**Product**
A vertical wall inkjet printer: it stands on the floor in front of a finished wall and prints a full-colour picture straight onto it.

**Who needs it**
- Hire firms that rent printers to sign shops and decorators. Units go to a new site every few days and are set up by people who don't own them.
- 200 a year, at a middle price: cost matters, but a ruined wall costs the customer more.

**Picture**
- At least 2.2 m wide and 2.2 m high from one set-up, its lower edge no more than 400 mm above the floor.
- At least 5 m² an hour.
- No visible joints in the picture from 2 m away.
- Dry to the touch when the job ends, on plaster, tile, wood or glass.
- Walls up to 120 mm out of true over the picture. The printing parts must not strike the wall.

**Site**
- Indoors, on ordinary site floors, in dust.
- Ceilings from 3.5 m; at most 3.4 m of floor along the wall.
- Stands free: nothing is fixed to wall or ceiling.
- 110 or 220 V single phase through a standard IEC C13 cord, at most 300 W.
- Takes pictures from a computer by USB.

**Transport**
- Two people, no lifting gear, doorways 0.8 m wide.
- At most 85 kg in all, 50 kg in the heaviest load, and 2.2 m in the longest piece.

**Safety**
- One stop button cuts all motion.
- Nothing may drop when power fails.
- No harmful light in the eyes of bystanders.

**Upkeep**
- Wearing parts changed on site with hand tools.

# The design

**What the brief asks of the machine**

The picture needs about 2.5 m of motion each way, on a stand that two people can carry. I budget 79 kg: 19 kg of track and 60 kg of tower, of which 7 kg is the moving carriage and head. Three load cases matter: lifting and reversing the head, stepping the tower, and a 60 N hand push along the track at the mast's top.

**1. Scan upward, step sideways**

One axis must move fast. Scanning along the wall would reverse the whole tower: at 3 m/s² that is 60 × 3 = 180 N, high above a narrow stand. Scanning vertically reverses only 7 kg, or 21 N. So the head scans at 600 mm/s over 2,550 mm and the tower steps after each pass.

The ink is UV-cured, which dries it on surfaces that don't absorb. The lamp sits under the nozzles, so printing is upward only. Up and down take 2 × (2.55/0.6 + 0.2) = 8.9 s. With 6.35 mm steps and 2.42 m of height, that gives 6.2 m² an hour.

**2. A track, not wheels on the floor**

A tower on its own floor wheels is lighter. But with outer wheels 340 mm apart, a 1 mm step in the floor moves the print 8 mm at 2.74 m height. I use two 40 × 40 aluminium rails, 480 mm between centres, in two 1.5 m lengths. Eight casters with levelling feet carry them.

The 370 × 560 × 12 mm deck runs on eight wheels. Twelve V rollers in the rails' outer slots guide it and stop it lifting. Their bushes are 0.8 mm eccentric, to take up play.

**3. A ladder square to the wall**

A single 40 × 40 upright (second moment 90,000 mm⁴) would bow 20 × 2980³ / (3 × 69,000 × 90,000) = 28 mm under 20 N at its top. Two uprights 250 mm apart, joined by five rungs, put the depth where the nozzle gap needs it.

Along the track the ladder is thin, so two braces lean 4.8° from the deck to 2,125 mm height. The 60 N push puts 60 × 2.98 / 0.211 / 2 = 424 N in each.

The uprights' outer slots stay free of fixings, and six V rollers run the carriage there. With the head fully out, the carriage's weight acts about 150 mm from the belt that lifts it. Speeding up, rollers 200 mm apart then carry (69 + 21) × 0.15 / 0.2 = 68 N sideways.

**4. Splitting the mast**

The joint is at 1,640 mm. Dowels align it, splice plates lock it, and hinges help raise the upper half. All wiring stays on the lower half. For transport the braces and splices come off, the belt leaves its jaw and the hinge pins come out. With the travel belt unclamped and the rail splices off, the track parts into two 1.5 m sections.

**5. Three drives**

| Axis | Needed | Available |
|---|---|---|
| Travel | 60 N at 1 m/s², plus rolling drag | 3 N·m / 17.5 mm = 170 N |
| Scan | 69 + 21 = 90 N | 1.4 N·m × 2 / 17.5 mm = 160 N |
| Gap | slide friction, on ball guides far below the head's weight of 4 × 9.81 = 39 N | 75 N through a T8 × 4 screw |

- **Travel:** a motor on the tower pulls itself along a fixed 25 mm belt, so the track needs no wiring. The 22-tooth pulley moves 110 mm a turn; 10,000 encoder counts make 0.011 mm each.
- **Scan:** without the 2:1 belt reduction the motor would give 80 N, less than the 90 N needed. Its 2 N·m spring brake holds 2 × 2 / 0.0175 = 229 N against a weight of 69 N.
- **Gap:** a wall that leans 120 mm over 2.2 m takes 600 × 120 / 2,200 = 33 mm/s. The 4 mm lead gives 40; a 2 mm lead would give 20. The axis is level, so no weight drives the screw back when its motor is off. The stroke is 150 mm on two miniature rails.

**6. Keeping the nozzles off the wall**

Two ultrasonic gauges, one on each side of the printed strip, measure the wall before the nozzles reach it. The nozzles run 10 mm from the wall. Two switching edges stand 6 mm ahead of them, to stop the scan at an obstacle. But a stop from 600 mm/s at 3 m/s² takes 60 mm, and the upper edge stands only 3 mm above the head plate, so it must move up to at least 60 mm above it. A foam shroud round the lamp's window reaches as near the wall as the edges, to hold its light in; on the way down it can meet an obstacle before the lower edge does. So that edge must move below the lamp by a stopping distance, and both edges far enough back to clear a wall that leans 120 mm over 2.2 m. These moves are still to be worked out, and may raise the picture's foot. On such a wall the shroud's foot, 71.5 mm below the lower head's middle, has only 4 − 71.5 × 120 / 2,200 = 0.1 mm left, so the shroud must be set back too.

Two staggered heads print a 50.8 mm strip. Each is set on two eccentric pins, for stitch and skew.

**7. Power, stop and cables**

The cabinet stands on the operator's side of the deck. Separate supplies give 48 V for the large motors, 24 V for lamp and logic, and 42 V for the heads. The stop button drops a contactor that cuts motors and lamp. The brake's current passes through the main board, that contactor and the scan driver's relay in series, so any of them closes it.

Sinking at full speed, the carriage returns up to 69 × 0.6 = 41 W, which a 50 W clamp burns. A drag chain feeds the carriage, and two cable hoops with plugs cross the gap slide.

**Making it at 200 a year**

This volume doesn't repay moulds or dies for our own parts.

- Frame: stock 6063-T6 profile, sawn and anodised. Slot nuts replace most drilling.
- Deck and carriage plate: laser-cut 6061-T6, then drilled and tapped. Their edges are broken on the router.
- Blocks, jaws and bearing plates: 6061-T6, sawn or cut, then milled where a face or seat must be true.
- Idlers and spacers: turned 6061-T6. Scan shaft: turned C45 with milled keyways.
- Cabinet: 1.2 and 1.5 mm DC01, laser-cut, bent, welded and powder coated. Head covers: 1.5 mm 5052.
- Motor bracket, angle plates and belt clamps: S235, laser-cut, the first two also bent.
- Main and head boards: FR4, made to our own layout.
- Bought: motors, drivers, supplies, printheads, lamp, belts, pulleys, bearings, rollers, casters, linear guides, chain, tanks and switches.

**Assembly and service**

1. Put slot nuts in the rails and ties, bolt up and splice the track, fit the casters.
2. Fit wheel blocks, idlers, travel motor and scan drive to the deck.
3. Build both ladders flat. Stand the lower, then the upper; add splices, hinges and braces.
4. Build the head on the carriage and run it onto the mast from above.
5. Fit the top pulley, then thread, clamp and tension the scan belt.
6. Wire the cabinet, bolt it down and hang the door.
7. Roll the tower onto the track; fit stops and travel belt, and tension it with the jack bolt.
8. Fill the ink, prime, and set stitch and skew on a test print.

Rollers, wheels and belts are standard sizes and come off with hand tools. The idler and shaft bearings are standard too, but pressed in. So each printer is delivered with a spares kit, which the hire firm keeps: idlers, top pulley, screw support, and scan shaft with drive pulley and motor plate, all with their bearings fitted. These parts are unscrewed and changed whole. The tanks lift out with their cocks shut.

**Check against the brief**

| Target | Verdict |
|---|---|
| 2.2 × 2.2 m, from 400 mm or lower | Met as drawn: about 2.44 m wide; 318 to 2,741 mm high, where the lamp's reach ends it. To be checked with the moved lower edge, which may raise the foot by 400 − 318 = 82 mm at most |
| 5 m²/h | Met by calculation, 6.2, also where the wall leans 120 mm over 2.2 m: the gap axis needs 33 mm/s there and gives 40 |
| No visible joints | Lines are to be expected near the top until the middle ties have feet, see below; then to be tested |
| Dry at the end | To be tested on each surface |
| Wall 120 mm out | Met in stroke (150 mm). Slopes over 40/600, or 1 in 15, need a slower scan; at 120 mm over 2.2 m, or 1 in 18, the shroud is too close, see 6, and whether the moved edges clear is to be checked |
| Printing parts don't strike the wall | Missed for obstacles on the way up and down, see 6; otherwise to be tested |
| 3.5 m ceiling, 3.4 m floor | Met: 3.14 m high; about 3.1 m swept, with the tower's leads |
| Stands free | Missed: nothing is fixed to wall or ceiling, but it is easily pushed over, see below |
| Site floors, dust | Levelling feet take up the floor; dust to be tested, as the cabinet's fan has no filter |
| 300 W, 110 or 220 V | To be tested: lamp 80, heads 50 and lifting 41 W leave 129 W for losses and logic |
| C13 cord, USB | Met: C14 inlet and USB-B socket on the cabinet |
| 85 kg; 50 kg; 2.2 m; doorway | 79 kg and 60 − 12 = 48 kg estimated, without outriggers, ballast, arrester and middle feet; to be weighed with them; longest piece 1.99 m, met; doorway of 0.8 m met, as the widest load, a track section with its casters, is under 0.65 m |
| Stop; no drop on power failure | Met by the circuit, which cuts all three motors, and the brake, which holds 229 N against 69 N |
| Stray light | To be tested |
| Hand-tool upkeep | Met: rollers, wheels and belts are changed singly, pressed-in bearings together with the parts that hold them, from the spares kit |
| Middle price | Not costed; the parts have to be priced before release |

**Weak spots I accept or must watch**

- The end casters are 532 mm apart, and on the wall side they can't pass the nozzles. With the weight near the middle, 79 × 9.81 × 0.266 / 3.14 = 66 N at the top tips the machine, and a little less towards the wall with the head out. The site needs a barrier. The track also needs outriggers on the operator's side, with ballast against a fall towards the wall; reach and weight have to be worked out, within the 6 kg left for these, the arrester and the middle feet.
- The middle ties have no casters, which leaves fewer feet to level. Over the 1,240 mm span a rail sags about 294 × 1240³ / (48 × 69,000 × 90,000) = 1.9 mm. The tower leans up to 2.3 mrad as it crosses, or 6 mm at the picture's top. That shifts overlapping passes against each other, so the middle ties must get feet, and the lean that remains has to be worked out.
- The brake acts through two belts. If either breaks, the carriage falls onto its buffers. An inertia-reel load arrester on the top rung must catch it; one that locks at 7 kg has to be found and tested, and its line must unhook before the mast is split.
- The hinged upper half is 1,500 mm long and its joint only 1,480 mm above the deck, so it can't fold flat and must come off.
- The long profiles' ends and the cabinet's edges are broken by hand, which costs bench time.

The model below still lacks the outriggers and their ballast, the arrester, the moved edges, the set-back shroud and the middle ties' feet. I won't release it without them.

design.py (build123d, millimetres) builds the pieces and their assembly, and ends with product, the parts list, where each made piece names the folder of its shop programs. Its other words: bodies: what moves as one, the first standing still; joins: how the copies of a body hold; joints: a tree, each at 0 in the pose drawn; after: joints that move first; stops: copies that meet at the end of a range; loops: pins that close a linkage; couples: gears, screws, belts and cables; cables: drawn only; order: each copy with the way it comes from, and how far; show: about six seconds of the product at work; along: threaded on before the wire is fixed; yearly: how many are made in a year; spec: the ratings, loads, sizes and flows of such a product; drives: what moves each axis; tools: tool points with their payload; unit: two parts of one bought reducer or screw. Part 1 of 4:

FILE: design.py
"""Vertical wall inkjet printer: a tower that steps along a floor track while its head scans up and down a braced ladder mast."""

import functools
import math

from build123d import *


UP, DOWN, LEFT, RIGHT, FRONT, BACK = (0, 0, 1), (0, 0, -1), (-1, 0, 0), (1, 0, 0), (0, -1, 0), (0, 1, 0)
SIDES = (-1, 1)
STANDING, HANGING = (Align.CENTER, Align.CENTER, Align.MIN), (Align.CENTER, Align.CENTER, Align.MAX)

# ---------------------------------------------------------------- sizes

# Metric screws; on the tower they go in with medium thread locker
PITCH = {3: 0.5, 4: 0.7, 5: 0.8, 6: 1.0, 8: 1.25}
CORE = {3: 2.5, 4: 3.3, 5: 4.2, 6: 5.0, 8: 6.8}
CLEAR = {3: 3.4, 4: 4.5, 5: 5.5, 6: 6.6, 8: 8.2}
AXLE_HOLE = 6.1  # for the screws that wheels and rollers turn on
LEAD_IN = 0.5
EDGE_BREAK, SHEET_BREAK = 0.3, 0.2  # on the cut edges that a hand meets, of plates, profiles and sheets too large to tumble
DOWEL_D = 4
DOWEL_L = 12
DOWEL_TIGHT = 3.98
DOWEL_SLIDING = 4.03
DOWEL_SOCKET = DOWEL_L / 2 + 2  # its depth
CAP, BUTTON, SUNK, GRUB, HEX = "ISO4762", "ISO7380", "ISO10642", "ISO4026", "ISO4017"
KEYS = {14: (5, 20, 3), 12: (4, 14, 2.5)}  # DIN 6885 A, by the shaft: width and height, length, depth in the shaft
KEY_ROOM = 0.3  # over the key, in the hub

# Extrusion 40 x 40, slot 8
PROFILE, PROFILE_CORNER = 40, 2.5
HALF = PROFILE / 2
SLOT = 8.2
SLOT_MOUTH = 1
SLOT_LIP = 3
SLOT_ROOM = 22
SLOT_WALL = 7.6
SLOT_DEPTH = 13.5
VOID, VOID_AT = 5.4, 15.5
BRACKET_LEG = 38
BRACKET_W = 36
BRACKET_T = 5
BRACKET_HOLE = 22
SPLICE_L = 140
SPLICE_W = 30
SPLICE_T = 5
SPLICE_HOLES = (-57, -10, 10, 57)
BUFFER_D, BUFFER_H, TALL_BUFFER_H, STUD_L = 20, 15, 30, 10
STOP_L, STOP_W, STOP_HOLE = 45, 20, 23
TRACK_STOP_H, MAST_STOP_H = 40, 20

# Track
SECTION, TRACK_JOINT = 1500, -80  # the track's ends
RAIL_Y = (40, 520)
CASTER_H = 80
CASTER_WHEEL = 50
CASTER_PLATE = 72
CASTER_HOLES = 52
CASTER_T = 4
CASTER_TRAIL = 26
CASTER_SHIFT = 23
RAIL_Z, RAIL_TOP = CASTER_H + HALF, CASTER_H + PROFILE
TIE_L = RAIL_Y[1] - RAIL_Y[0] - PROFILE
SECTION_X = (TRACK_JOINT - SECTION, TRACK_JOINT)
TIE_END, TIE_MIDDLE = 130, 650
TIE_X = [start + along for start in SECTION_X for along in (TIE_END, TIE_MIDDLE, SECTION - TIE_END)]

# Timing belts, HTD 5M; where a belt meets toothed pulleys only its back is drawn
BELT_PITCH, BELT_W, BELT_T = 5, 25, 1.5
BELT_H = 3.8  # with the teeth
DRIVE_TEETH = 22
SMALL_TEETH = 15
LARGE_TEETH = 30
REDUCTION_BELT = 325
REDUCTION_W = 15
FEED = DRIVE_TEETH * BELT_PITCH  # mm a turn


def tip_radius(teeth):
    return round(teeth * BELT_PITCH / math.pi - 1.14, 1) / 2


DRIVE_R = tip_radius(DRIVE_TEETH)
IDLER_L = 29
IDLER_FLANGE = 38
RETURN_FLANGE = 41
IDLER_RIM = 1.5
IDLER_BORE = 18
SHIM_T = 1
CHEEK_T = 10
CHEEK_GAP = IDLER_L + 2 * SHIM_T
CHEEK_Y = (CHEEK_GAP + CHEEK_T) / 2
IDLER_BEARING, SHAFT_BEARING = (8, 22, 7, 12.5), (12, 28, 8, 17.1)  # 608 and 6001: bore, outside, width, inner ring
SEAT_FIT = 0.01  # M7
FLOATING_FIT, END_FLOAT = 0.01, 0.3  # H7, for the outer ring that is free to slide
SLEEVE_D, SLEEVE_L = 12, IDLER_L - 2 * IDLER_BEARING[2]

# Base
DECK_W = 370
DECK_D = 560
DECK_T = 12
DECK_TOP = 160
DECK_UNDER = DECK_TOP - DECK_T
BLOCK_L = 90
BLOCK_SKIRT = 16
BLOCK_CHEEK = 25
BLOCK_INNER = 11
BLOCK_WEB = 3
BLOCK_HOLES = 28
WHEEL_D = 24
WHEEL_W = 24
WHEEL_HUB = 27.8
WHEEL_PITCH = 60
WHEEL_GAP = 28
BLOCK_W = RAIL_Y[0] + WHEEL_GAP / 2 + BLOCK_INNER
ROLLER_D = 28
ROLLER_W = 11
ROLLER_HUB = 16
ROLLER_GAP = 0.5  # between the tyre and the hub's hexagon
ROLLER_HEX = 7  # the hexagon's height, for a 13 mm spanner
ROLLER_SEAT = ROLLER_W / 2 + ROLLER_GAP + ROLLER_HEX
BLOCK_H = DECK_UNDER - RAIL_Z - ROLLER_SEAT
ROLLER_VEE = 2.38  # drawn a little into the slot, against which it is set
ECCENTRIC = 0.8  # each roller is set by turning its hub
ROLLER_PITCH = 35
ROLLER_OFF = HALF + ROLLER_D / 2 - 2  # from the middle of the profile; the V dips 2 into the slot

# Travel axis
TRAVEL_Y = 332
TRAVEL_X = 90
TRAVEL_Z = 260
TRAVEL_RANGE = (-1335, 1155)
BELT_TOP = RAIL_TOP + 8  # its teeth pass 4 above the ties
IDLER_SPREAD, IDLER_Z = 45, BELT_TOP + DRIVE_R - 0.5  # the idlers bear down on the taut belt
TRAVEL_CHEEK_L = 124
TRAVEL_CHEEK_H = 14
CHEEK_HUMP = (76, 8)  # length and height of the part that stands up into the deck's window
CHEEK_HOLES = 108
WINDOW, WINDOW_Y = (86, 61), TRAVEL_Y + 4.5  # with room behind the cheeks for the axles' heads
TRAVEL_SWITCH_X = (-162, 170)
PULLEY_HOOD = (56, 42, 130, 26, 3)  # width, depth, height, foot, thickness
PULLEY_HOOD_Y = 313
PULLEY_HOOD_HOLES = 26
DECK_EARTH = (-150, 188)  # under the deck
MOTOR_BRACKET_W = 96
MOTOR_BRACKET_T = 4
MOTOR_BRACKET_FOOT = 74
TRAVEL_FACE = 360
TENSION = 3
MOTOR_BRACKET_HOLES = [(s * 30, y) for s in SIDES for y in (28, 56)]
JACK_Y = 20  # the bolt that lifts the motor to tension the belt, from the motor's face
ANCHOR_L = 40
ANCHOR_W = 70
ANCHOR_H = 40
ANCHOR_HOLES = 54
CLAMP_W = 54
CLAMP_T = 5
CLAMP_HOLES = 38
GROOVE_W = 3.2
GROOVE_H = 2.1
CHANNEL_W = BELT_W + 0.6
# frame, length, flange, corner notch, pilot, hole square, hole, shaft, shaft length
NEMA34 = (86, 80, 10, 15, 73, 69.6, 6.5, 14, 37)
NEMA23 = (57, 76, 6, 10.5, 38.1, 47.14, 5.2, 8, 30)
NEMA17 = (42, 40, 4.5, 4, 22, 31, 3, 8, 190)  # its holes are tapped
BRAKE_L, ENCODER_L, PLUG_H = 38, 20, 8
ROTOR_KEY_Z, ROTOR_FLAT = 25, 20  # the travel motor's key, from its face; the length of the scan motor's flat

# Mast
MAST_X = -68
MAST_Y = (290, 540)
MAST_JOINT = 1640
UPRIGHT_THREAD = 22
MAST_DOWEL, MAST_DOWEL_TIGHT, MAST_DOWEL_PROUD = (8, 20), 7.98, 4  # in the uprights' cores, short enough to let the hinges turn
MAST_MID, MAST_FACE = sum(MAST_Y) / 2, MAST_X + HALF
MAST_SPAN = MAST_Y[1] - MAST_Y[0]
RUNG_W, RUNG_T, RUNG_HOLES = 40, 8, 26
RUNG_Z, CHAIN_RUNG_Z, TOP_RUNG_Z = (2028, 2608), 1540, 3052
HINGE_L = 44
HINGE_W = 36
HINGE_T = 6
HINGE_KNUCKLE = 12
HINGE_HOLES = 29
HINGE_AXIS, HINGE_PIN, HINGE_THREAD, HINGE_PLAY = 8, 6, 10, 0.3  # the pin screws into the far knuckle
PIVOT_X = -22
PIVOT_Z = 2125
LEAN = 4.8
BRACE_OVER = 12
BRACE_L = (PIVOT_Z - DECK_TOP) / math.cos(math.radians(LEAN))
FOOT_X = PIVOT_X + (PIVOT_Z - DECK_TOP) * math.tan(math.radians(LEAN)) + HALF / math.cos(math.radians(LEAN))
FOOT_T = 20
FOOT_H = 30
FOOT_HOLE_X = 9
FOOT_HOLES = 26
DISC_R = 62
DISC_T = 3
DISC_SLOT_R = 53
DISC_FLANGE = 36
DISC_HOLES = 80
CHAIN_Y, LOOP_Y = 376, 337  # the run that is fixed to the mast, and the loop that hangs beside it
CHAIN_W = 35
CHAIN_H = 20
CHAIN_HOLES = 14
LINK = 32
LINKS = 37
LINK_L = 41
HOME_RUNG_Z = CHAIN_RUNG_Z - (LINKS - 1) * LINK
BEND_Z = 222  # the loop's bend with the carriage parked; it rises half as far as the carriage

# Scan axis
SCAN_X = MAST_X - 4  # the belt's back passes 5 from the rungs
SCAN_Y = 422
SCAN_Z = 215
SCAN_RANGE = (0, 2550)
SCAN_MOTOR_X = SCAN_X + 68
SHAFT_D = 14
SHAFT_SPAN = 36
SHAFT_TAIL = 32
FLAT = 1
PLATE_T = 10
PLATE_R = 22
PLATE_LIP = 24
BEARING_PLATE_TOP = 41
NIP_GUARD, NIP_GUARD_Z, NIP_GUARD_HOLES = (25, 34, 20), 30, 13  # across, along, high; above the shaft
REDUCTION_Y = SCAN_Y + SHAFT_SPAN / 2 + PLATE_T + 11.5
JOURNAL = SHAFT_BEARING[0] + 0.01  # k5
SHAFT_KEYS = ((SHAFT_D, 0), (SHAFT_BEARING[0], REDUCTION_Y - SCAN_Y))
REDUCTION_SPAN = (REDUCTION_BELT - BELT_PITCH * (SMALL_TEETH + LARGE_TEETH) / 2) / 2 - 0.7
SCAN_MOTOR_Z = SCAN_Z + math.sqrt(REDUCTION_SPAN**2 - (SCAN_MOTOR_X - SCAN_X) ** 2)
MOTOR_PLATE_EDGE, PLATE_HOLES = 36, ((-12, 12), (-12, 88))
PLATE_DOWELS = (0, 76)  # the motor plate is dowelled; the bearing plate finds its place by the shaft
DOWEL_SLOT = 6  # the second dowel's socket is this long, toward the first: it squares the plate and leaves their distance free
GUARD_Y = 483
GUARD_TOP = 335
GUARD_D = 32
GUARD_NOTCH = (22, 38)  # the large pulley's rim stands through the left wall
GUARD_FOOT = 20
GUARD_T = 2
GUARD_HOLES = (-74, 16)
GUARD_SCREW_Z = 310
GUARD_X, GUARD_SIDE = (SCAN_X - PLATE_R, SCAN_MOTOR_X + MOTOR_PLATE_EDGE + GUARD_T), GUARD_Y - SCAN_Y - SHAFT_SPAN / 2
REDUCTION_SLANT, MOTOR_SLOT = math.degrees(math.acos((SCAN_MOTOR_X - SCAN_X) / REDUCTION_SPAN)), 5.8
SENSOR_D = 12  # M12 x 1
SENSOR_L = 55
SENSOR_GAP = 2
HOME_Y = 500

# Carriage
CARRIAGE_X = -96.5
CARRIAGE_Z = 320
CARRIAGE_T = 6
CARRIAGE_W = 338
CARRIAGE_H = 260
CARRIAGE_ROLLERS = 100
CARRIAGE_OUT = CARRIAGE_X - CARRIAGE_T
CARRIAGE_NOTCH, CARRIAGE_WINDOWS = (210, 45), (((-112, 25), (62, 116)), ((30, -15), (76, 50)))  # middle and size
SPACER_D, SPACER_L = 12, MAST_X - ROLLER_SEAT - CARRIAGE_X
PAD_T = 6
JAW_T = 16
JAW_W = 50
JAW_L = 35
JAW_Z = 430
JAW_TAKE_UP = 6  # each way; the draw screw pulls the lower jaw toward the upper, and the jaw's own screws lock it
TENSION_JAW_Z = JAW_Z - JAW_L - JAW_TAKE_UP
JAW_SLOT = 6
DRAW_AXIS = 10  # from the jaws' belt side
JAW_CHANNEL = 1.6
CHAIN_BLOCK, CHAIN_BLOCK_Z = (22, 25, 20), 252  # reach, width, height
FIXED_STRAND, MOVING_STRAND = MAST_FACE - CHAIN_H / 2, CARRIAGE_OUT - CHAIN_BLOCK[0] - CHAIN_H / 2
BEND_R = (FIXED_STRAND - MOVING_STRAND) / 2

# Gap axis, with 15 mm miniature rails
GAP_RANGE, GAP_LEAD, GAP_Z = (0, 150), 4, 404
GUIDE_Z = (255, 355)
GUIDE_Y = 467
GUIDE_L = 230
GUIDE_PITCH = 40
GUIDE_HOLES = 6
GUIDE_BLOCK_Y = 390
GUIDE_BLOCK_L = 59
GUIDE_H = 16
GUIDE_SQUARE = 25
GUIDE_THREAD = 4
GUIDE_WASHER = 0.5
SLIDE_X, SLIDE_T = CARRIAGE_OUT - GUIDE_H, 8
SLIDE_OUT, GAP_X = SLIDE_X - SLIDE_T, SLIDE_X - 21
NUT_BLOCK, NUT_POCKET, NUT_HOLE = (40, 25, 35), (22.5, 7), 10.3  # across, along, high; the recess for the nut's flange
NUT_AXIS = 13
NUT_BLOCK_HOLES = (9, 19)
NUT_HOLES = 16
GAP_PLATE_HOLES = 16
GAP_PLATE_T = 8
GAP_PLATE_H = 40
GAP_PLATE_L = 90
SUPPORT_L = 52
GAP_SENSOR_X = SLIDE_X - 60
BUSH_D = 12

# Head unit
HEAD_REAR = 360
HEAD_FRONT = 600
HEAD_LOW = 208  # the lamp parks 16 above the deck, more than the buffers give
HEAD_HIGH = 380
HEAD_W = 140
HEAD_PLATE_T = 10
HEAD_SHEET = 1.5
HEAD_BACK, HEAD_LEFT, HEAD_Z = HEAD_FRONT - HEAD_PLATE_T, SLIDE_X - HEAD_W, (HEAD_LOW + HEAD_HIGH) / 2
ROOF, HEAD_PLATE_W, HEAD_SKIN_W = HEAD_HIGH + HEAD_SHEET, HEAD_W + 4, HEAD_W + 0.5
SLIDE_WINDOW = ((-20, 0), (64, 130))
HEAD_PLATE_PITCH = 65
HEAD_DOWELS = 90
HEAD_SOCKETS = {"Power": (-166, 250), "Data": (-160, 340)}  # x and z in the rear wall
SOCKET_D, SOCKET_HOLE, SOCKET_FLANGE, SOCKET_OUT, SOCKET_IN, PLUG_L = 16, 16.3, 2, 8, 10, 34
HOOP_X, HOOP_Y, HOOP_Z = -250, 292, 300  # the head cables' service hoops: where they turn, their way back and their way out
CASE_HOLES = (440, 555)
CASE_EDGE = 14
COVER_HOLES = 120
COVER_FLANGE = 22
COVER_VENTS = (110, 110, 4, 14, 10)  # vents: middle, length, width, pitch, count
# One gauge lies on each side of the printed strip, so it has mapped the wall three passes before the nozzles get there
GAUGES, POINTER = ((-146, 240), (-238, 348)), (-205, 361)
GAUGE_BACK, GAUGE_MOUTH = 20, 18  # the gauges stand back from the head plate's face by their blind zone
GAUGE_HOLDER, GAUGE_HOLES = (25, 25, 40), 30  # across, along, high
SWATH, PRINT_X = 25.4, -194
HEADS = ((PRINT_X + SWATH / 2, 318), (PRINT_X - SWATH / 2, 250))
NOZZLE_PLATE = (45, 35)
NOZZLE_BACK = 2  # the nozzles lie this far behind the head plate's face
NOSE_L = HEAD_PLATE_T - NOZZLE_BACK
HEAD_WINDOW = (49, 39)
HEAD_HOLES = ((-32, 17), (32, 17), (32, -17))
HEAD_HOLE, HEAD_RECESS = 4.2, (8.5, 4.5)  # room for the heads' setting; the counterbores for their screws
# Each head is set from the front on two eccentric pins: the one in its round socket moves it sideways (stitch), the one in its slot turns it (skew)
SETTING_PITCH, SETTING_HEAD, SETTING_THROW = 62, (6, 4), 0.5
EDGE, EDGE_OVER = (140, 12, 4), 3  # the switching edges that stop the scan at an obstacle: length, width, height; beyond the plate
EDGE_LEAD_X, EDGE_LEAD_IN = -164, 6
MAGNET, MAGNET_PITCH, MAGNET_SEAT = (10, 3), 34, (10.6, 6.1)  # each seat holds one magnet and takes one of the cap's
CAP_Z, CAP_SIZE, CAP_GRIP, CAP_T = (HEADS[0][1] + HEADS[1][1]) / 2, (90, 120), 14, 1.5
CAP_PORT, CAP_LIP, CAP_SQUEEZE = 7, 0.8, 0.3
CAP_KEPT_AT = (90, 800)  # x and z on the cabinet's back
SPIKES = (-15, -5, 5, 15)
HEAD_WINDOW_R = 3.5
HEAD_FLANGE = 5
HEAD_BODY = 25
DAMPER_L = 42
SPIKE_Z = -5
TANK = (56, 30, 70)
TANK_X = -210
TANK_Y = 444
TANK_PITCH = 32
TANK_NECK = 18
TANK_OUTLETS = 15
COCK_DROP, COCK_L, COCK_HOLE = 2, 26, 20  # the tanks lift out with their cocks shut
HOOD_W, HOOD_FOOT, HOOD_HOLE = 84, 18, 12
HOOD_L = 4 * TANK_PITCH
LAMP = (70, 75, 30)
LAMP_BACK, LAMP_WINDOW, SHROUD = 6, (50, 16), (66, 26, 10)  # the shroud reaches as near the wall as the switching edges
LAMP_HOLES = ((-25, -45), (25, -45))
GROMMET_AT, GROMMET_HOLE = (-140, 535), 8  # the lamp's lead
DRAIN_AT, DRAIN_D = (-235, 380), 6
HEAD_BOARD = (100, 70)
HEAD_BOARD_Y = 455
HEAD_BOARD_Z = 247
FIRING_BOARD_Z = 333
BOARD_T, BOARD_EDGE, POST_H = 1.6, 4, 8
SHIELD_POST_H = 25

# Cabinet
CABINET_W = DECK_W
CABINET_D = 240
CABINET_H = 800
SHEET = 1.2
END_SHEET = 1.5  # floor and roof
FRAME = 9
CABINET_SIDE, CABINET_TOP = CABINET_W / 2, DECK_TOP + CABINET_H
CABINET_HOLES = [(s * 110, y) for s in SIDES for y in (35, 195)]
PIVOT_H = 10
SHOULDER_D, SHOULDER_L, SHOULDER_THREAD, PIVOT_HOLE = 6, 1.6, 7, 6.25
WASHER_T = 1
EARTH_AT = (-130, 250)
DOOR_EARTH_X = 110
DOOR_LEAD_X, DOOR_LEAD_Y = 80, 165  # where the door's earth lead reaches the door, and where it turns off its terminal
DOOR_LEAD_Z, DOOR_LEAD_RUN = (210, 280), 20  # the foot and top of its drop along the pivots' line
DOOR_GAP = 2
DOOR_D = 20
DOOR_PLAY = 0.3
DOOR_SWING = 95
DOOR_W, DOOR_H = CABINET_W - 2 * (FRAME + DOOR_GAP), CABINET_H - 2 * (FRAME + DOOR_GAP) - DOOR_PLAY
DOOR_LOW = DECK_TOP + FRAME + DOOR_GAP
DOOR_PIVOT = (DOOR_W / 2 - DOOR_D / 2, DOOR_D / 2)
STAY_REACH, STAY_PIN, STAY_W, STAY_SLOT = 170, (20, 40), 14, 6.3  # from the door's pivot; in the cabinet
STAY_PIN_H, STAY_PIVOT_H, THICK_WASHER_T = 16, 6, 2
STAY_PIVOT = (DOOR_PIVOT[0] - STAY_REACH, DOOR_PIVOT[1])
STAY_OPEN = (DOOR_PIVOT[0] - STAY_REACH * math.cos(math.radians(DOOR_SWING)), DOOR_PIVOT[1] - STAY_REACH * math.sin(math.radians(DOOR_SWING)))
LATCH_X = -146
LATCH_Z = 556
LATCH_W = 28
LATCH_H = 88
LATCH_T = 6
KEY_DROP = 17
LATCH_CUT = (20, 56)
CAM_T = 3
CAM_REACH = 27
CAM_W = 16
SPINDLE = 8
LATCH_HOLES = 70
CAM_Y, STRIKER = DOOR_D + SHEET + 0.5, (17, 20, 80)  # reach, welded leg, height
FAN = 120
FAN_T = 25
FAN_HOLES = 105
FAN_BORE = 116
FAN_Y = 101
FAN_Z = 258
FAN_OPENING = 112
GUARD_WIRE, GUARD_RINGS = 1.8, range(12, 55, 7)
BUTTON_Y, BUTTON_Z, BUTTON_HOLE = 38, (883, 836), 22.3
USB_AT, GLAND_AT, VENTS = (92, 790), (70, 214), (120, 700, 90, 4, 12, 10)  # vents: y, z, length, width, pitch, count
STANDOFF_D, CLINCH_D, GLAND_HOLE = 7.1, 4.2, 16.3  # self-clinching M5 and M3, M16 gland
INLET_AT, INLET_BODY, INLET_FLANGE, INLET_HOLES = (92, 580), (31, 27, 22), (34, 50, 3), 40  # high above the running gear
ENTRY_X = 46
ENTRY_Z = 225
ENTRY_PITCH = 13
ENTRY_CABLES = (3, 4, 5, 7, 4, 6, 4, 6, 4, 7, 8, 4)
ENTRY_CUT, ENTRY_HOLES, ENTRY_T = (160, 26), 176, 10  # the cut-out passes the leads' plugs
ENTRY_HALF = 20

# Mounting plate and what it carries
PANEL_W = 324
PANEL_H = 640
PANEL_T = 4
PANEL_Y = 224
PANEL_Z = 610
PANEL_EDGE = 15
UNITS = {  # x, z, width, height, depth
    "Motor supply": (-98, 540, 115, 215, 30),
    "Lamp supply": (22, 512, 97, 159, 30),
    "Head supply": (120, 482, 82, 99, 30),
    "Travel driver": (-130, 775, 48, 135, 97),
    "Scan driver": (-72, 775, 34, 102, 76),
    "Gap driver": (-28, 775, 21, 72, 55),
    "USB hub": (120, 630, 60, 40, 24),
    "Mains filter": (110, 365, 45, 60, 30),
    "Regen clamp": (30, 662, 70, 64, 40),
    "Breaker": (-110.5, 365, 36, 82, 68),
    "Contactor": (-70, 365, 45, 77, 85),
    "Terminal block": (-10.5, 365, 74, 56, 45),
}
DIN_X = -50
DIN_Z = 365
DIN_L = 200  # EN 60715 rail, 35 x 7.5
DIN_HOLES = 184
END_CLIP = 8
EAR, EAR_T, EAR_HOLE = 12, 3, 7
MAIN_BOARD, MAIN_BOARD_AT = (140, 100), (82, 775)
MAIN_PLUGS = {  # on the board, from its middle
    "supply": (-52, -41), "fan": (-32, -42), "brake": (-17, -42), "travel low": (-1, -42), "travel high": (15, -42), "scan home": (31, -42), "link": (51, -42),
    "travel": (-46, 42), "scan": (-26, 42), "gap": (-6, 42), "usb": (16, 42), "stop": (36, 42), "position": (53, 42),
}
HEAD_PLUGS = {
    "feed": (-25, -27), "lamp": (0, -27), "lower gauge": (25, -27), "lower edge": (36, -27),
    "firing": (-25, 27), "pointer": (3, 27), "upper gauge": (25, 27), "upper edge": (36, 27),
}

# ---------------------------------------------------------------- places

AT, SCREWS = {}, {}


def facing(point, way, along=None):
    """A place whose z points along way, and its x along along."""
    return Plane(origin=point, x_dir=along, z_dir=way).location


def screws(name, standard, d, length, places):
    SCREWS[name], AT[name] = (standard, d, length), list(places)


def square(side):
    return [(u * side / 2, v * side / 2) for u in SIDES for v in SIDES]


def board_holes(size):
    return [(u * (size[0] / 2 - BOARD_EDGE), v * (size[1] / 2 - BOARD_EDGE)) for u in SIDES for v in SIDES]


def on(places, *steps):
    """Each step, taken from each of the places."""
    return [place * step for place in places for step in steps]


def key_top(d):
    """How far a key's back lies from the axis of its shaft."""
    return d / 2 - KEYS[d][2] + KEYS[d][0]


def key_seat(d, z=0):
    return facing((0, d / 2 - KEYS[d][2], z), BACK, UP)


def stops(name, places, axis, height):
    """End stops on a profile; x of each place points at what arrives, and the buffer's face lies at its origin."""
    AT[f"{name} stop"] = on(places, Pos(-BUFFER_H, 0, 0))
    AT[f"{name} buffer"] = on(AT[f"{name} stop"], facing((0, 0, axis), RIGHT))
    AT[f"{name} stop nut"] = on(AT[f"{name} stop"], Pos(-STOP_HOLE, 0, 0))
    screws(f"{name} stop screw", CAP, 6, height + 10, on(AT[f"{name} stop nut"], Pos(0, 0, height)))


BRACKET_SEATS = (facing((BRACKET_HOLE, 0, 0), BACK, RIGHT), facing((0, BRACKET_HOLE, 0), RIGHT, BACK))
SPLICE_SEATS = [Pos(along, 0, 0) for along in SPLICE_HOLES]

# Track
AT["Rail"] = [facing((x, y, RAIL_Z), RIGHT, BACK) for y in RAIL_Y for x in SECTION_X]
AT["Tie"] = [facing((x, RAIL_Y[0] + HALF, RAIL_Z), BACK, RIGHT) for x in TIE_X]
AT["Tie bracket"] = [Pos(x + HALF, y + side * HALF, RAIL_Z) * Rot(turn, 0, 0) for y, side, turn in zip(RAIL_Y, (1, -1), (0, 180)) for x in TIE_X]
AT["Tie nut"], AT["Rail nut"] = (on(AT["Tie bracket"], seat) for seat in BRACKET_SEATS[::-1])
screws("Tie screw", CAP, 6, 16, on(AT["Tie nut"] + AT["Rail nut"], Pos(0, 0, BRACKET_T)))
AT["Rail splice"] = [facing((TRACK_JOINT, y, CASTER_H), DOWN, RIGHT) for y in RAIL_Y]
AT["Rail splice nut"] = on(AT["Rail splice"], *SPLICE_SEATS)
screws("Rail splice screw", BUTTON, 6, 16, on(AT["Rail splice nut"], Pos(0, 0, SPLICE_T)))
# The casters at the track's ends are set outboard, for a wider stand
CASTERS = [(TIE_X[k] - side * CASTER_SHIFT, y, side * inboard, 90 * (k == 2 and side > 0)) for y, side in zip(RAIL_Y, (1, -1)) for k, inboard in ((0, -1), (2, 1), (3, 1), (5, -1))]
AT["Caster"] = AT["Caster wheel"] = [Pos(x, y + side * CASTER_HOLES / 2, CASTER_H) * Rot(0, 0, turn) for x, y, side, turn in CASTERS]
AT["Caster nut"] = [facing((x + s * CASTER_HOLES / 2, y, CASTER_H), DOWN, RIGHT) for x, y, _, _ in CASTERS for s in SIDES]
screws("Caster screw", CAP, 6, 16, on(AT["Caster nut"], Pos(0, 0, CASTER_T)))
stops("Track", [facing((end + s * DECK_W / 2, y, RAIL_TOP), UP, (-s, 0, 0)) for y in RAIL_Y for end, s in zip(TRAVEL_RANGE, SIDES)], DECK_TOP - DECK_T / 2 - RAIL_TOP, TRACK_STOP_H)
AT["Belt anchor"] = [Pos(x + s * HALF, TRAVEL_Y, BELT_TOP) * Rot(0, 0, 90 - 90 * s) for x, s in zip((TIE_X[0], TIE_X[-1]), SIDES)]
AT["Anchor nut"] = on(AT["Belt anchor"], *(facing((0, s * ANCHOR_HOLES / 2, RAIL_Z - BELT_TOP), RIGHT, BACK) for s in SIDES))
screws("Anchor screw", CAP, 6, 50, on(AT["Anchor nut"], Pos(0, 0, ANCHOR_L)))
AT["Anchor clamp"] = on(AT["Belt anchor"], Pos(ANCHOR_L / 2, 0, 0))
screws("Clamp screw", CAP, 5, 16, on(AT["Anchor clamp"], *(Pos(0, s * CLAMP_HOLES / 2, CLAMP_T) for s in SIDES)))
AT["Travel belt"] = [Pos(TRACK_JOINT, TRAVEL_Y, BELT_TOP)]
TRACK = list(AT)

# Base and travel drive
AT["Deck"] = [Pos(0, DECK_D / 2, DECK_UNDER)]
AT["Wheel block"] = [Pos(s * (DECK_W - BLOCK_L) / 2, y, DECK_UNDER) * Rot(0, 0, turn) for y, turn in ((0, 0), (DECK_D, 180)) for s in SIDES]
ROLLER_Y, WHEEL_Z = RAIL_Y[0] - ROLLER_OFF, RAIL_TOP + WHEEL_D / 2 - DECK_UNDER
screws("Block screw", SUNK, 5, 20, on(AT["Wheel block"], *(Pos(s * BLOCK_HOLES / 2, ROLLER_Y, DECK_T) for s in SIDES), Pos(0, BLOCK_W - BLOCK_INNER / 2, DECK_T)))
AT["Wheel hub"] = AT["Wheel"] = on(AT["Wheel block"], *(facing((s * WHEEL_PITCH / 2, RAIL_Y[0], WHEEL_Z), BACK) for s in SIDES))
screws("Wheel axle", CAP, 6, 50, on(AT["Wheel"], Pos(0, 0, BLOCK_W - RAIL_Y[0])))
AT["Base roller hub"] = AT["Base roller"] = on(AT["Wheel block"], *(facing((k * ROLLER_PITCH, ROLLER_Y, RAIL_Z - DECK_UNDER), DOWN, RIGHT) for k in (-1, 0, 1)))
screws("Base roller screw", BUTTON, 6, 30, on(AT["Base roller"], Pos(ECCENTRIC, 0, ROLLER_HUB / 2)))
AT["Tapped travel cheek"], AT["Travel cheek"] = ([Pos(TRAVEL_X, TRAVEL_Y + s * CHEEK_Y, DECK_UNDER)] for s in SIDES)
screws("Cheek screw", SUNK, 5, 25, on(AT["Travel cheek"] + AT["Tapped travel cheek"], *(Pos(s * CHEEK_HOLES / 2, 0, DECK_T) for s in SIDES)))
AT["Idler"] = [facing((TRAVEL_X + s * IDLER_SPREAD / 2, TRAVEL_Y, IDLER_Z), BACK) for s in SIDES]
AT["Return pulley"] = [facing((SCAN_X, SCAN_Y, TOP_RUNG_Z), FRONT)]
IDLER_PLACES = AT["Idler"] + AT["Return pulley"]
AT["Idler outer ring"] = AT["Idler inner ring"] = on(IDLER_PLACES, *(Rot(turn, 0, 0) * Pos(0, 0, SLEEVE_L / 2) for turn in (0, 180)))
AT["Idler sleeve"] = on(IDLER_PLACES, Pos(0, 0, -SLEEVE_L / 2))
AT["Idler shim"] = on(AT["Idler inner ring"], Pos(0, 0, IDLER_BEARING[2]))
screws("Idler axle", CAP, 8, 50, on(IDLER_PLACES, Pos(0, 0, CHEEK_GAP / 2 + CHEEK_T)))
AT["Motor bracket"] = [Pos(TRAVEL_X, TRAVEL_FACE, DECK_TOP)]
screws("Motor bracket screw", CAP, 6, 16, on(AT["Motor bracket"], *(Pos(x, y, MOTOR_BRACKET_T) for x, y in MOTOR_BRACKET_HOLES)))
AT["Travel motor"] = AT["Travel rotor"] = [facing((TRAVEL_X, TRAVEL_FACE, TRAVEL_Z), FRONT, RIGHT)]
AT["Travel encoder"] = on(AT["Travel motor"], Pos(0, 0, -NEMA34[1]))
screws("Jack bolt", HEX, 6, 65, [Pos(TRAVEL_X, TRAVEL_FACE + JACK_Y, TRAVEL_Z - NEMA34[0] / 2 - 4)])
AT["Jack nut"] = on(AT["Motor bracket"], Pos(0, JACK_Y, MOTOR_BRACKET_T))
screws("Travel motor screw", CAP, 6, 25, on(AT["Travel motor"], *(Pos(u, v, MOTOR_BRACKET_T) for u, v in square(NEMA34[5]))))
AT["Travel motor nut"] = on(AT["Travel motor screw"], facing((0, 0, -MOTOR_BRACKET_T - NEMA34[2]), DOWN))
AT["Pulley hood"] = [Pos(TRAVEL_X, PULLEY_HOOD_Y, DECK_TOP)]
screws("Pulley hood screw", BUTTON, 4, 12, on(AT["Pulley hood"], *(Pos(s * PULLEY_HOOD_HOLES / 2, 8 - PULLEY_HOOD[3], PULLEY_HOOD[4]) for s in SIDES)))
AT["Deck lug"] = [facing((*DECK_EARTH, DECK_UNDER), DOWN, RIGHT)]
screws("Deck earth screw", BUTTON, 5, 10, on(AT["Deck lug"], Pos(0, 0, WASHER_T)))
AT["Drive pulley"] = [facing((TRAVEL_X, TRAVEL_Y, TRAVEL_Z), FRONT, RIGHT), facing((SCAN_X, SCAN_Y, SCAN_Z), BACK, LEFT)]
AT["Travel belt loop"] = [Pos(TRAVEL_X, TRAVEL_Y, IDLER_Z)]
AT["Travel switch"] = [facing((x, TRAVEL_Y, BELT_TOP + CLAMP_T + SENSOR_GAP), DOWN) for x in TRAVEL_SWITCH_X]
AT["Travel switch nut"] = [Pos(at.position.X, TRAVEL_Y, DECK_TOP) for at in AT["Travel switch"]]

# Scan drive
AT["Scan shaft"] = AT["Drive pulley"][1:]
AT["Shaft outer ring"] = AT["Shaft inner ring"] = [facing((SCAN_X, SCAN_Y + s * SHAFT_SPAN / 2, SCAN_Z), (0, s, 0)) for s in SIDES]
AT["Bearing plate"], AT["Scan motor plate"] = ([Pos(SCAN_X, SCAN_Y + s * (SHAFT_SPAN + PLATE_T) / 2, SCAN_Z)] for s in SIDES)
screws("Drive plate screw", CAP, 5, 25, [at * facing((x, 0, DECK_UNDER - SCAN_Z), DOWN) for at, xs in zip(AT["Bearing plate"] + AT["Scan motor plate"], PLATE_HOLES) for x in xs])
AT["Drive dowel"] = on(AT["Scan motor plate"], *(Pos(x, 0, DECK_TOP - SCAN_Z - DOWEL_L / 2) for x in PLATE_DOWELS))
AT["Nip guard"] = on(AT["Bearing plate"], Pos(0, PLATE_T / 2, NIP_GUARD_Z))
screws("Nip guard screw", BUTTON, 4, 16, on(AT["Nip guard"], *(facing((s * NIP_GUARD_HOLES / 2, -PLATE_T, 0), FRONT) for s in SIDES)))
AT["Scan motor"] = AT["Scan rotor"] = [facing((SCAN_MOTOR_X, SCAN_Y + SHAFT_SPAN / 2, SCAN_MOTOR_Z), BACK, LEFT)]
AT["Scan brake"] = on(AT["Scan motor"], Pos(0, 0, -NEMA23[1]))
AT["Scan encoder"] = on(AT["Scan brake"], Pos(0, 0, -BRAKE_L))
screws("Scan motor screw", CAP, 5, 25, on(AT["Scan motor"], *(Pos(u, v, PLATE_T) for u, v in square(NEMA23[5]))))
AT["Scan motor nut"] = on(AT["Scan motor screw"], facing((0, 0, -PLATE_T - NEMA23[2]), DOWN))
AT["Small pulley"] = [facing((SCAN_MOTOR_X, REDUCTION_Y, SCAN_MOTOR_Z), BACK, LEFT)]
AT["Large pulley"] = [facing((SCAN_X, REDUCTION_Y, SCAN_Z), BACK, LEFT)]
AT["Reduction belt"], AT["Scan belt"] = [Pos(SCAN_X, REDUCTION_Y, SCAN_Z)], [Pos(SCAN_X, SCAN_Y, SCAN_Z)]
AT["Drive key"] = on(AT["Travel rotor"], key_seat(SHAFT_D, ROTOR_KEY_Z)) + on(AT["Scan shaft"], key_seat(*SHAFT_KEYS[0]))
AT["Large pulley key"] = on(AT["Scan shaft"], key_seat(*SHAFT_KEYS[1]))
screws("Pulley screw", GRUB, 5, 5, [at * facing((0, key_top(d) + 5, 0), BACK) for at, d in zip(AT["Drive pulley"] + AT["Large pulley"], (SHAFT_D, SHAFT_D, SHAFT_BEARING[0]))])
screws("Small pulley screw", GRUB, 4, 5, on(AT["Small pulley"], facing((0, NEMA23[7] / 2 - FLAT + 5, 0), BACK)))
AT["Belt guard"] = [Pos(0, GUARD_Y, DECK_TOP)]
screws("Guard screw", BUTTON, 4, 10, [Pos(x, GUARD_Y + GUARD_FOOT - 7, DECK_TOP + GUARD_T) for x in GUARD_HOLES] + [facing((GUARD_X[1], GUARD_Y - GUARD_SIDE + PLATE_T / 2, GUARD_SCREW_Z), RIGHT)])

# Mast
AT["Lower upright"], AT["Upper upright"] = ([Pos(MAST_X, y, z) for y in MAST_Y] for z in (DECK_TOP, MAST_JOINT))
screws("Upright screw", CAP, 8, 30, [facing((MAST_X, y, DECK_UNDER), DOWN) for y in MAST_Y])
AT["Mast dowel"] = on(AT["Upper upright"], Pos(0, 0, MAST_DOWEL_PROUD - MAST_DOWEL[1]))
AT["Mast bracket"] = [Pos(MAST_FACE, y, DECK_TOP) * Rot(90, 0, 0) for y in MAST_Y]
AT["Mast bracket nut"] = on(AT["Mast bracket"], BRACKET_SEATS[1])
screws("Mast bracket screw", CAP, 6, 16, on(on(AT["Mast bracket"], *BRACKET_SEATS), Pos(0, 0, BRACKET_T)))
AT["Mast splice"] = [facing((MAST_X, y - s * HALF, MAST_JOINT), (0, -s, 0), UP) for y, s in zip(MAST_Y, SIDES)]
AT["Mast splice nut"] = on(AT["Mast splice"], *SPLICE_SEATS)
screws("Mast splice screw", BUTTON, 6, 16, on(AT["Mast splice nut"], Pos(0, 0, SPLICE_T)))
AT["Mast hinge"] = AT["Hinge leaf"] = [facing((MAST_FACE, y, MAST_JOINT), RIGHT, UP) for y in MAST_Y]
AT["Hinge pin"] = [facing((MAST_FACE + HINGE_AXIS, y, MAST_JOINT), FRONT) for y in MAST_Y]
AT["Hinge nut"] = on(AT["Mast hinge"], *(Pos(s * HINGE_HOLES / 2, 0, 0) for s in SIDES))
screws("Hinge screw", SUNK, 6, 16, on(AT["Hinge nut"], Pos(0, 0, HINGE_T)))
RUNGS = {"Home rung": [HOME_RUNG_Z], "Chain rung": [CHAIN_RUNG_Z], "Rung": RUNG_Z, "Top rung": [TOP_RUNG_Z]}
AT |= {name: [facing((MAST_FACE, MAST_MID, z), RIGHT, BACK) for z in heights] for name, heights in RUNGS.items()}
AT["Rung nut"] = [facing((MAST_FACE, y, z + s * RUNG_HOLES / 2), RIGHT, UP) for heights in RUNGS.values() for z in heights for y in MAST_Y for s in SIDES]
screws("Rung screw", BUTTON, 6, 20, on(AT["Rung nut"], Pos(0, 0, RUNG_T)))
AT["Top cheek"], AT["Tapped top cheek"] = ([Pos(SCAN_X, SCAN_Y + s * CHEEK_Y, TOP_RUNG_Z)] for s in SIDES)
screws("Top cheek screw", CAP, 5, 20, on(AT["Top cheek"] + AT["Tapped top cheek"], *(facing((MAST_FACE - SCAN_X + RUNG_T, 0, s * RUNG_HOLES / 2), RIGHT) for s in SIDES)))
AT["Angle plate"] = [Pos(PIVOT_X, y + s * HALF, PIVOT_Z) * Rot(90 + 90 * s, 0, 0) for y, s in zip(MAST_Y, SIDES)]
AT["Angle plate nut"] = [facing((MAST_FACE, y, PIVOT_Z + s * DISC_HOLES / 2), RIGHT, UP) for y in MAST_Y for s in SIDES]
screws("Angle plate screw", BUTTON, 6, 12, on(AT["Angle plate nut"], Pos(0, 0, DISC_T)))
AT["Brace"] = [Pos(PIVOT_X, y, PIVOT_Z) * Rot(0, -LEAN, 0) for y in MAST_Y]
AT["Brace nut"] = [at * facing((0, s * HALF, z), (0, s, 0), UP) for at, s in zip(AT["Brace"], SIDES) for z in (0, -DISC_SLOT_R)]
screws("Brace pivot screw", BUTTON, 6, 12, on(AT["Brace nut"][::2], Pos(0, 0, DISC_T)))
screws("Brace screw", CAP, 6, 12, on(AT["Brace nut"][1::2], Pos(0, 0, DISC_T)))
AT["Brace foot"] = [Pos(FOOT_X, y, DECK_TOP) * Rot(0, -LEAN, 0) for y in MAST_Y]
AT["Foot nut"] = on(AT["Brace foot"], facing((0, 0, FOOT_H / 2), RIGHT, UP))
screws("Foot screw", CAP, 6, 30, on(AT["Foot nut"], Pos(0, 0, FOOT_T)))
screws("Foot deck screw", CAP, 5, 40, [Pos(FOOT_X + FOOT_HOLE_X, y + s * FOOT_HOLES / 2, DECK_TOP + FOOT_H) for y in MAST_Y for s in SIDES])
BUFFER_X = CARRIAGE_X - CARRIAGE_T / 2
AT["Deck buffer"] = [Pos(BUFFER_X, y, DECK_TOP) for y in MAST_Y]
stops("Mast", [facing((MAST_X - HALF, y, CARRIAGE_Z + SCAN_RANGE[1] + CARRIAGE_H / 2), LEFT, DOWN) for y in MAST_Y], MAST_X - HALF - BUFFER_X, MAST_STOP_H)
AT["Scan switch"] = [facing((CARRIAGE_X + SENSOR_GAP, HOME_Y, HOME_RUNG_Z), LEFT)]
AT["Scan switch nut"] = [facing((MAST_FACE, HOME_Y, HOME_RUNG_Z), LEFT, BACK)]
AT["Cable chain"] = [Pos(MAST_FACE, CHAIN_Y, HOME_RUNG_Z)]
AT["Fixed chain end"] = [Pos(MAST_FACE, LOOP_Y, CHAIN_RUNG_Z)]
screws("Chain screw", BUTTON, 4, 10, [facing((MAST_FACE - 2, y + s * CHAIN_HOLES / 2, z), LEFT) for y, z in ((CHAIN_Y, HOME_RUNG_Z), (CHAIN_Y, CHAIN_RUNG_Z), (LOOP_Y, CHAIN_RUNG_Z)) for s in SIDES])

# Cabinet
INNER_SIDE, INNER_BACK = CABINET_SIDE - SHEET, CABINET_D - SHEET
AT["Cabinet shell"] = AT["Cabinet floor"] = [Pos(0, 0, DECK_TOP)]
AT["Cabinet roof"] = [Pos(0, 0, CABINET_TOP)]
AT["Striker"] = [Pos(-INNER_SIDE, DOOR_D, LATCH_Z - KEY_DROP)]
screws("Cabinet screw", CAP, 6, 12, [Pos(x, y, DECK_TOP + END_SHEET) for x, y in CABINET_HOLES])
AT["Pivot standoff"] = [facing((*DOOR_PIVOT, DECK_TOP), UP), facing((*DOOR_PIVOT, CABINET_TOP), DOWN)]
AT["Pivot washer"] = on(AT["Pivot standoff"], Pos(0, 0, PIVOT_H))
AT["Pivot screw"] = on(AT["Pivot washer"], Pos(0, 0, WASHER_T))
AT["Stay standoff"] = [facing((*STAY_PIN, DECK_TOP), UP), facing((*STAY_PIN, CABINET_TOP), DOWN)]
AT["Stay washer"] = on(AT["Stay standoff"], Pos(0, 0, STAY_PIN_H))
AT["Stay pin"] = on(AT["Stay washer"], Pos(0, 0, THICK_WASHER_T))
PANEL_HOLES = [(u * (PANEL_W / 2 - PANEL_EDGE), PANEL_Z + v * (PANEL_H / 2 - PANEL_EDGE)) for u in SIDES for v in SIDES]
AT["Panel standoff"] = [facing((x, CABINET_D, z), FRONT) for x, z in PANEL_HOLES]
AT["Mounting plate"] = [facing((0, PANEL_Y, PANEL_Z), FRONT, RIGHT)]
screws("Panel screw", CAP, 5, 10, [facing((x, PANEL_Y, z), FRONT) for x, z in PANEL_HOLES])
AT |= {name: [facing((x, PANEL_Y, z), FRONT, RIGHT)] for name, (x, z, *_) in UNITS.items()}
SUPPLIES, EARED, CLIPPED = list(UNITS)[:3], list(UNITS)[:9], list(UNITS)[9:]
screws("Unit screw", BUTTON, 4, 8, [AT[name][0] * Pos(0, s * (UNITS[name][3] / 2 + EAR_HOLE), EAR_T) for name in EARED for s in SIDES])
AT["DIN rail"] = [facing((DIN_X, PANEL_Y, DIN_Z), FRONT, RIGHT)]
screws("DIN rail screw", BUTTON, 4, 6, on(AT["DIN rail"], *(Pos(s * DIN_HOLES / 2, 0, 1) for s in SIDES)))
AT["End clip"] = [AT[name][0] * Pos(s * (UNITS[name][2] + END_CLIP) / 2, 0, 0) for name, s in zip(CLIPPED[::2], SIDES)]
AT["Main board"] = [facing((MAIN_BOARD_AT[0], PANEL_Y - POST_H, MAIN_BOARD_AT[1]), FRONT, RIGHT)]
AT["Main board post"] = on(AT["Main board"], *(Pos(u, v, -POST_H) for u, v in board_holes(MAIN_BOARD)))
screws("Main board screw", BUTTON, 3, 6, on(AT["Main board post"], Pos(0, 0, POST_H + BOARD_T)))
AT["Fan"] = AT["Fan rotor"] = [facing((INNER_SIDE, FAN_Y, FAN_Z), LEFT, UP)]
AT["Fan guard"] = [facing((CABINET_SIDE, FAN_Y, FAN_Z), RIGHT, UP)]
screws("Fan screw", BUTTON, 4, 35, on(AT["Fan guard"], *(Pos(u, v, GUARD_WIRE) for u, v in square(FAN_HOLES))))
AT["Fan nut"] = on(AT["Fan"], *(Pos(u, v, FAN_T) for u, v in square(FAN_HOLES)))
AT["Stop button"], AT["Start button"] = ([facing((-CABINET_SIDE, BUTTON_Y, z), LEFT, UP)] for z in BUTTON_Z)
AT["Contact block"] = [facing((-INNER_SIDE, BUTTON_Y, z), RIGHT, UP) for z in BUTTON_Z]
AT["USB socket"], AT["USB socket nut"] = [facing((-CABINET_SIDE, *USB_AT), LEFT, UP)], [facing((-INNER_SIDE, *USB_AT), RIGHT)]
AT["Mains gland"], AT["Mains gland nut"] = [facing((-CABINET_SIDE, *GLAND_AT), LEFT)], [facing((-INNER_SIDE, *GLAND_AT), RIGHT)]
AT["Mains inlet"] = [facing((-CABINET_SIDE, *INLET_AT), LEFT, UP)]
AT["Inlet nut"] = on(AT["Mains inlet"], *(facing((0, s * INLET_HOLES / 2, -SHEET), DOWN) for s in SIDES))
screws("Inlet screw", BUTTON, 3, 8, on(AT["Mains inlet"], *(Pos(0, s * INLET_HOLES / 2, INLET_FLANGE[2]) for s in SIDES)))
AT["Cable entry"] = [facing((ENTRY_X, CABINET_D, ENTRY_Z), BACK, RIGHT), facing((ENTRY_X, CABINET_D + ENTRY_T, ENTRY_Z), FRONT, RIGHT)]  # two halves, shut round the leads
screws("Entry screw", BUTTON, 4, 10, [facing((ENTRY_X + u * ENTRY_HOLES / 2, INNER_BACK, ENTRY_Z + v * ENTRY_HALF / 2), FRONT) for u in SIDES for v in SIDES])
AT["Earth stud"] = [facing((EARTH_AT[0], CABINET_D, EARTH_AT[1]), FRONT, RIGHT), facing((DOOR_EARTH_X, DOOR_D / 2, DOOR_LOW), UP, BACK)]
AT["Earth lug"] = on(AT["Earth stud"], Pos(0, 0, SHEET))
AT["Earth nut"] = on(AT["Earth lug"], Pos(0, 0, WASHER_T))

# Between jobs the cap lies on the head plate, its magnets in their seats: it seals and shades the nozzles, and a syringe on its ports draws ink to prime or clear a head.
AT["Nozzle cap"] = [facing((CAP_KEPT_AT[0], CABINET_D + MAGNET[1], CAP_KEPT_AT[1]), BACK, LEFT)]
AT["Cap top"] = on(AT["Nozzle cap"], *(Pos(PRINT_X - x, z - CAP_Z, 0) for x, z in HEADS))
AT["Cap magnet"] = on(AT["Nozzle cap"], *(Pos(k * MAGNET_PITCH, 0, -MAGNET[1]) for k in (-1, 0, 1)))
TOWER = [name for name in AT if name not in TRACK]

AT["Door"] = [Pos(0, 0, DOOR_LOW + DOOR_H / 2)]
AT["Latch"] = [facing((LATCH_X, 0, LATCH_Z), FRONT, RIGHT)]
screws("Latch screw", BUTTON, 3, 5, [facing((LATCH_X, SHEET, LATCH_Z + s * LATCH_HOLES / 2), BACK) for s in SIDES])
AT["Latch barrel"] = on(AT["Latch"], Pos(0, -KEY_DROP, 0))
AT["Latch cam"] = [facing((LATCH_X, CAM_Y, LATCH_Z - KEY_DROP), BACK, LEFT)]
screws("Cam screw", BUTTON, 5, 8, on(AT["Latch cam"], Pos(0, 0, CAM_T)))
AT["Door standoff"] = [facing((*STAY_PIVOT, DOOR_LOW), UP), facing((*STAY_PIVOT, DOOR_LOW + DOOR_H), DOWN)]
AT["Door washer"] = on(AT["Door standoff"], Pos(0, 0, STAY_PIVOT_H))
AT["Stay pivot"] = on(AT["Door washer"], Pos(0, 0, WASHER_T))
AT["Door stay"] = [facing(at.position, at.z_axis.direction, Vector(STAY_PIN) - Vector(STAY_PIVOT)) for at in AT["Stay pivot"]]
DOOR, LATCH = ["Door", "Latch", "Latch screw", "Door standoff", "Door washer", "Stay pivot"], ["Latch barrel", "Latch cam", "Cam screw"]
AT["Chain bend"] = [Pos(FIXED_STRAND - BEND_R, LOOP_Y, BEND_Z)]

# Carriage
BEFORE = set(AT)
AT["Carriage plate"] = [facing((CARRIAGE_OUT, MAST_MID, CARRIAGE_Z), RIGHT, BACK)]
AT["Carriage roller hub"] = AT["Carriage roller"] = [facing((MAST_X, y + s * ROLLER_OFF, CARRIAGE_Z + k * CARRIAGE_ROLLERS), RIGHT, UP) for y, s in zip(MAST_Y, SIDES) for k in (-1, 0, 1)]
AT["Roller spacer"] = on(AT["Carriage roller"], Pos(ECCENTRIC, 0, CARRIAGE_X - MAST_X))
AT["Roller nut"] = on(AT["Carriage roller"], Pos(ECCENTRIC, 0, ROLLER_HUB / 2))

screws("Carriage roller screw", CAP, 6, 50, on(AT["Roller spacer"], facing((0, 0, -CARRIAGE_T), DOWN)))
AT["Belt pad"] = [facing((CARRIAGE_X, SCAN_Y, z), RIGHT, UP) for z in (JAW_Z, TENSION_JAW_Z)]
AT["Belt jaw"], AT["Tension jaw"] = ([facing((CARRIAGE_X + PAD_T, SCAN_Y, z), LEFT, UP)] for z in (JAW_Z, TENSION_JAW_Z))
AT["Jaw washer"] = [facing((CARRIAGE_OUT, SCAN_Y + s * CLAMP_HOLES / 2, z), LEFT) for z in (JAW_Z, TENSION_JAW_Z) for s in SIDES]
screws("Jaw screw", CAP, 5, 25, on(AT["Jaw washer"], Pos(0, 0, WASHER_T)))
screws("Draw screw", CAP, 6, 55, [Pos(CARRIAGE_X + PAD_T + DRAW_AXIS, SCAN_Y, JAW_Z + JAW_L / 2)])
AT["Guide rail"] = [facing((CARRIAGE_OUT, GUIDE_Y, z), LEFT, BACK) for z in GUIDE_Z]
GUIDE_SEATS = [(k - (GUIDE_HOLES - 1) / 2) * GUIDE_PITCH for k in range(GUIDE_HOLES)]
screws("Guide rail screw", CAP, 3, 10, on(AT["Guide rail"], *(Pos(along, 0, 5.5) for along in GUIDE_SEATS)))
SUPPORT_Y = HEAD_REAR + NUT_BLOCK[1] + GAP_RANGE[1]
AT["Gap motor plate"], AT["Screw support"] = ([facing((CARRIAGE_OUT, y, GAP_Z), BACK, LEFT)] for y in (HEAD_REAR - GAP_PLATE_T, SUPPORT_Y))
screws("Gap plate screw", CAP, 4, 16, on(AT["Gap motor plate"] + AT["Screw support"], *(facing((-CARRIAGE_T, s * GAP_PLATE_HOLES / 2, GAP_PLATE_T / 2), LEFT) for s in SIDES)))
AT["Gap motor"] = AT["Lead screw"] = [facing((GAP_X, HEAD_REAR - GAP_PLATE_T, GAP_Z), BACK, RIGHT)]
screws("Gap motor screw", SUNK, 3, 12, on(AT["Gap motor"], *(Pos(u, v, GAP_PLATE_T) for u, v in square(NEMA17[5]))))
AT["Support bush"] = [facing((GAP_X, SUPPORT_Y, GAP_Z), BACK)]
HOOD_REAR = TANK_Y - HOOD_L / 2 - HEAD_SHEET
AT["Gap switch"] = [facing((GAP_SENSOR_X, HOOD_REAR - SENSOR_GAP, GAP_Z), BACK)]
AT["Gap switch nut"] = [facing((GAP_SENSOR_X, HEAD_REAR - GAP_PLATE_T, GAP_Z), FRONT, RIGHT)]
AT["Chain block"] = AT["Moving chain end"] = [Pos(CARRIAGE_OUT - CHAIN_BLOCK[0], LOOP_Y, CHAIN_BLOCK_Z)]
screws("Chain block screw", BUTTON, 4, 30, on(AT["Chain block"], *(facing((-2, s * CHAIN_HOLES / 2, 0), LEFT) for s in SIDES)))
CARRIAGE = [name for name in AT if name not in BEFORE]

# Head unit
BEFORE = set(AT)
AT["Guide block"] = [facing((CARRIAGE_OUT, GUIDE_BLOCK_Y, z), LEFT, BACK) for z in GUIDE_Z]
AT["Guide block washer"] = on(AT["Guide block"], *(Pos(u, v, GUIDE_H + SLIDE_T) for u, v in square(GUIDE_SQUARE)))
screws("Guide block screw", CAP, 3, 12, on(AT["Guide block washer"], Pos(0, 0, GUIDE_WASHER)))
AT["Slide plate"] = [facing((SLIDE_OUT, (HEAD_REAR + HEAD_BACK) / 2, HEAD_Z), RIGHT, BACK)]
AT["Head plate"] = [facing((HEAD_LEFT, HEAD_BACK, HEAD_Z), FRONT, RIGHT)]
SLIDE_MID = SLIDE_X - SLIDE_T / 2
screws("Head plate screw", SUNK, 4, 20, [facing((SLIDE_MID, HEAD_FRONT, HEAD_Z + k * HEAD_PLATE_PITCH), BACK) for k in (-1, 0, 1)])
AT["Head dowel"] = [facing((SLIDE_MID, HEAD_BACK - DOWEL_L / 2, HEAD_Z + s * HEAD_DOWELS / 2), BACK) for s in SIDES]
AT["Head roof"] = AT["Head floor"] = AT["Head cover"] = [Pos(HEAD_LEFT, HEAD_REAR, HEAD_Z)]
CASE_SEATS = (*((SLIDE_MID, y) for y in CASE_HOLES), (HEAD_LEFT + CASE_EDGE, HEAD_BACK + HEAD_PLATE_T / 2))
screws("Case screw", BUTTON, 3, 8, [facing((x, y, HEAD_Z + s * (ROOF - HEAD_Z)), (0, 0, s)) for s in SIDES for x, y in CASE_SEATS])
screws("Cover screw", BUTTON, 3, 8, [facing((HEAD_LEFT - HEAD_SHEET, HEAD_BACK + HEAD_PLATE_T / 2, HEAD_Z + s * COVER_HOLES / 2), LEFT) for s in SIDES])
AT["Cover nut"] = [facing((HEAD_LEFT + CASE_EDGE, HEAD_REAR, HEAD_Z + s * COVER_HOLES / 2), BACK) for s in SIDES]
AT["Hood nut"] = [facing((TANK_X, TANK_Y + s * (HOOD_L / 2 + HOOD_HOLE), HEAD_HIGH), DOWN) for s in SIDES]
screws("Cover flange screw", BUTTON, 3, 6, on(AT["Cover nut"], facing((0, 0, -2 * HEAD_SHEET), DOWN)))
screws("Hood screw", BUTTON, 3, 6, on(AT["Hood nut"], facing((0, 0, -2 * HEAD_SHEET), DOWN)))
AT["Nut block"] = [Pos(GAP_X, HEAD_REAR, GAP_Z)]
screws("Nut block screw", CAP, 4, 45, [Pos(SLIDE_MID, HEAD_REAR + y, ROOF + NUT_BLOCK[2]) for y in NUT_BLOCK_HOLES])
AT["Lead nut"] = [facing((GAP_X, HEAD_REAR + NUT_BLOCK[1] - NUT_POCKET[1], GAP_Z), BACK, UP)]
screws("Lead nut screw", CAP, 3, 10, on(AT["Lead nut"], *(Pos(s * NUT_HOLES / 2, 0, NUT_POCKET[1] / 2) for s in SIDES)))
AT["Printhead"] = AT["Nozzle plate"] = [facing((x, HEAD_BACK, z), FRONT, RIGHT) for x, z in HEADS]
AT["Printhead washer"] = on(AT["Printhead"], *(facing((u, v, HEAD_RECESS[1] - HEAD_PLATE_T), DOWN) for u, v in HEAD_HOLES))
screws("Printhead screw", CAP, 3, 10, on(AT["Printhead washer"], Pos(0, 0, GUIDE_WASHER)))
AT["Setting pin"] = on(AT["Printhead"], Pos(-SETTING_PITCH / 2, 0, 0) * Rot(0, 0, 90), Pos(SETTING_PITCH / 2, 0, 0))
AT["Switching edge"] = [facing((SLIDE_X - HEAD_W / 2, HEAD_FRONT, z + s * (EDGE_OVER - EDGE[1] / 2)), BACK, RIGHT) for z, s in zip((HEAD_LOW, HEAD_HIGH), SIDES)]
EDGE_LEADS = [(EDGE_LEAD_X, HEAD_FRONT, z - s * EDGE_LEAD_IN) for z, s in zip((HEAD_LOW, HEAD_HIGH), SIDES)]
AT["Plate magnet"] = [facing((PRINT_X + k * MAGNET_PITCH, HEAD_FRONT - MAGNET_SEAT[1], CAP_Z), BACK) for k in (-1, 0, 1)]
AT["Damper"] = on(AT["Printhead"], *(Pos(u, SPIKE_Z, HEAD_BODY) for u in SPIKES))
AT["Gauge holder"] = [facing((x, HEAD_BACK, z), BACK, RIGHT) for x, z in GAUGES]
screws("Gauge holder screw", SUNK, 4, 20, on(AT["Gauge holder"], *(Pos(0, s * GAUGE_HOLES / 2, HEAD_PLATE_T) for s in SIDES)))
AT["Wall gauge"] = on(AT["Gauge holder"], Pos(0, 0, HEAD_PLATE_T - GAUGE_BACK))
AT["Pointer"] = [facing((POINTER[0], HEAD_FRONT, POINTER[1]), BACK)]
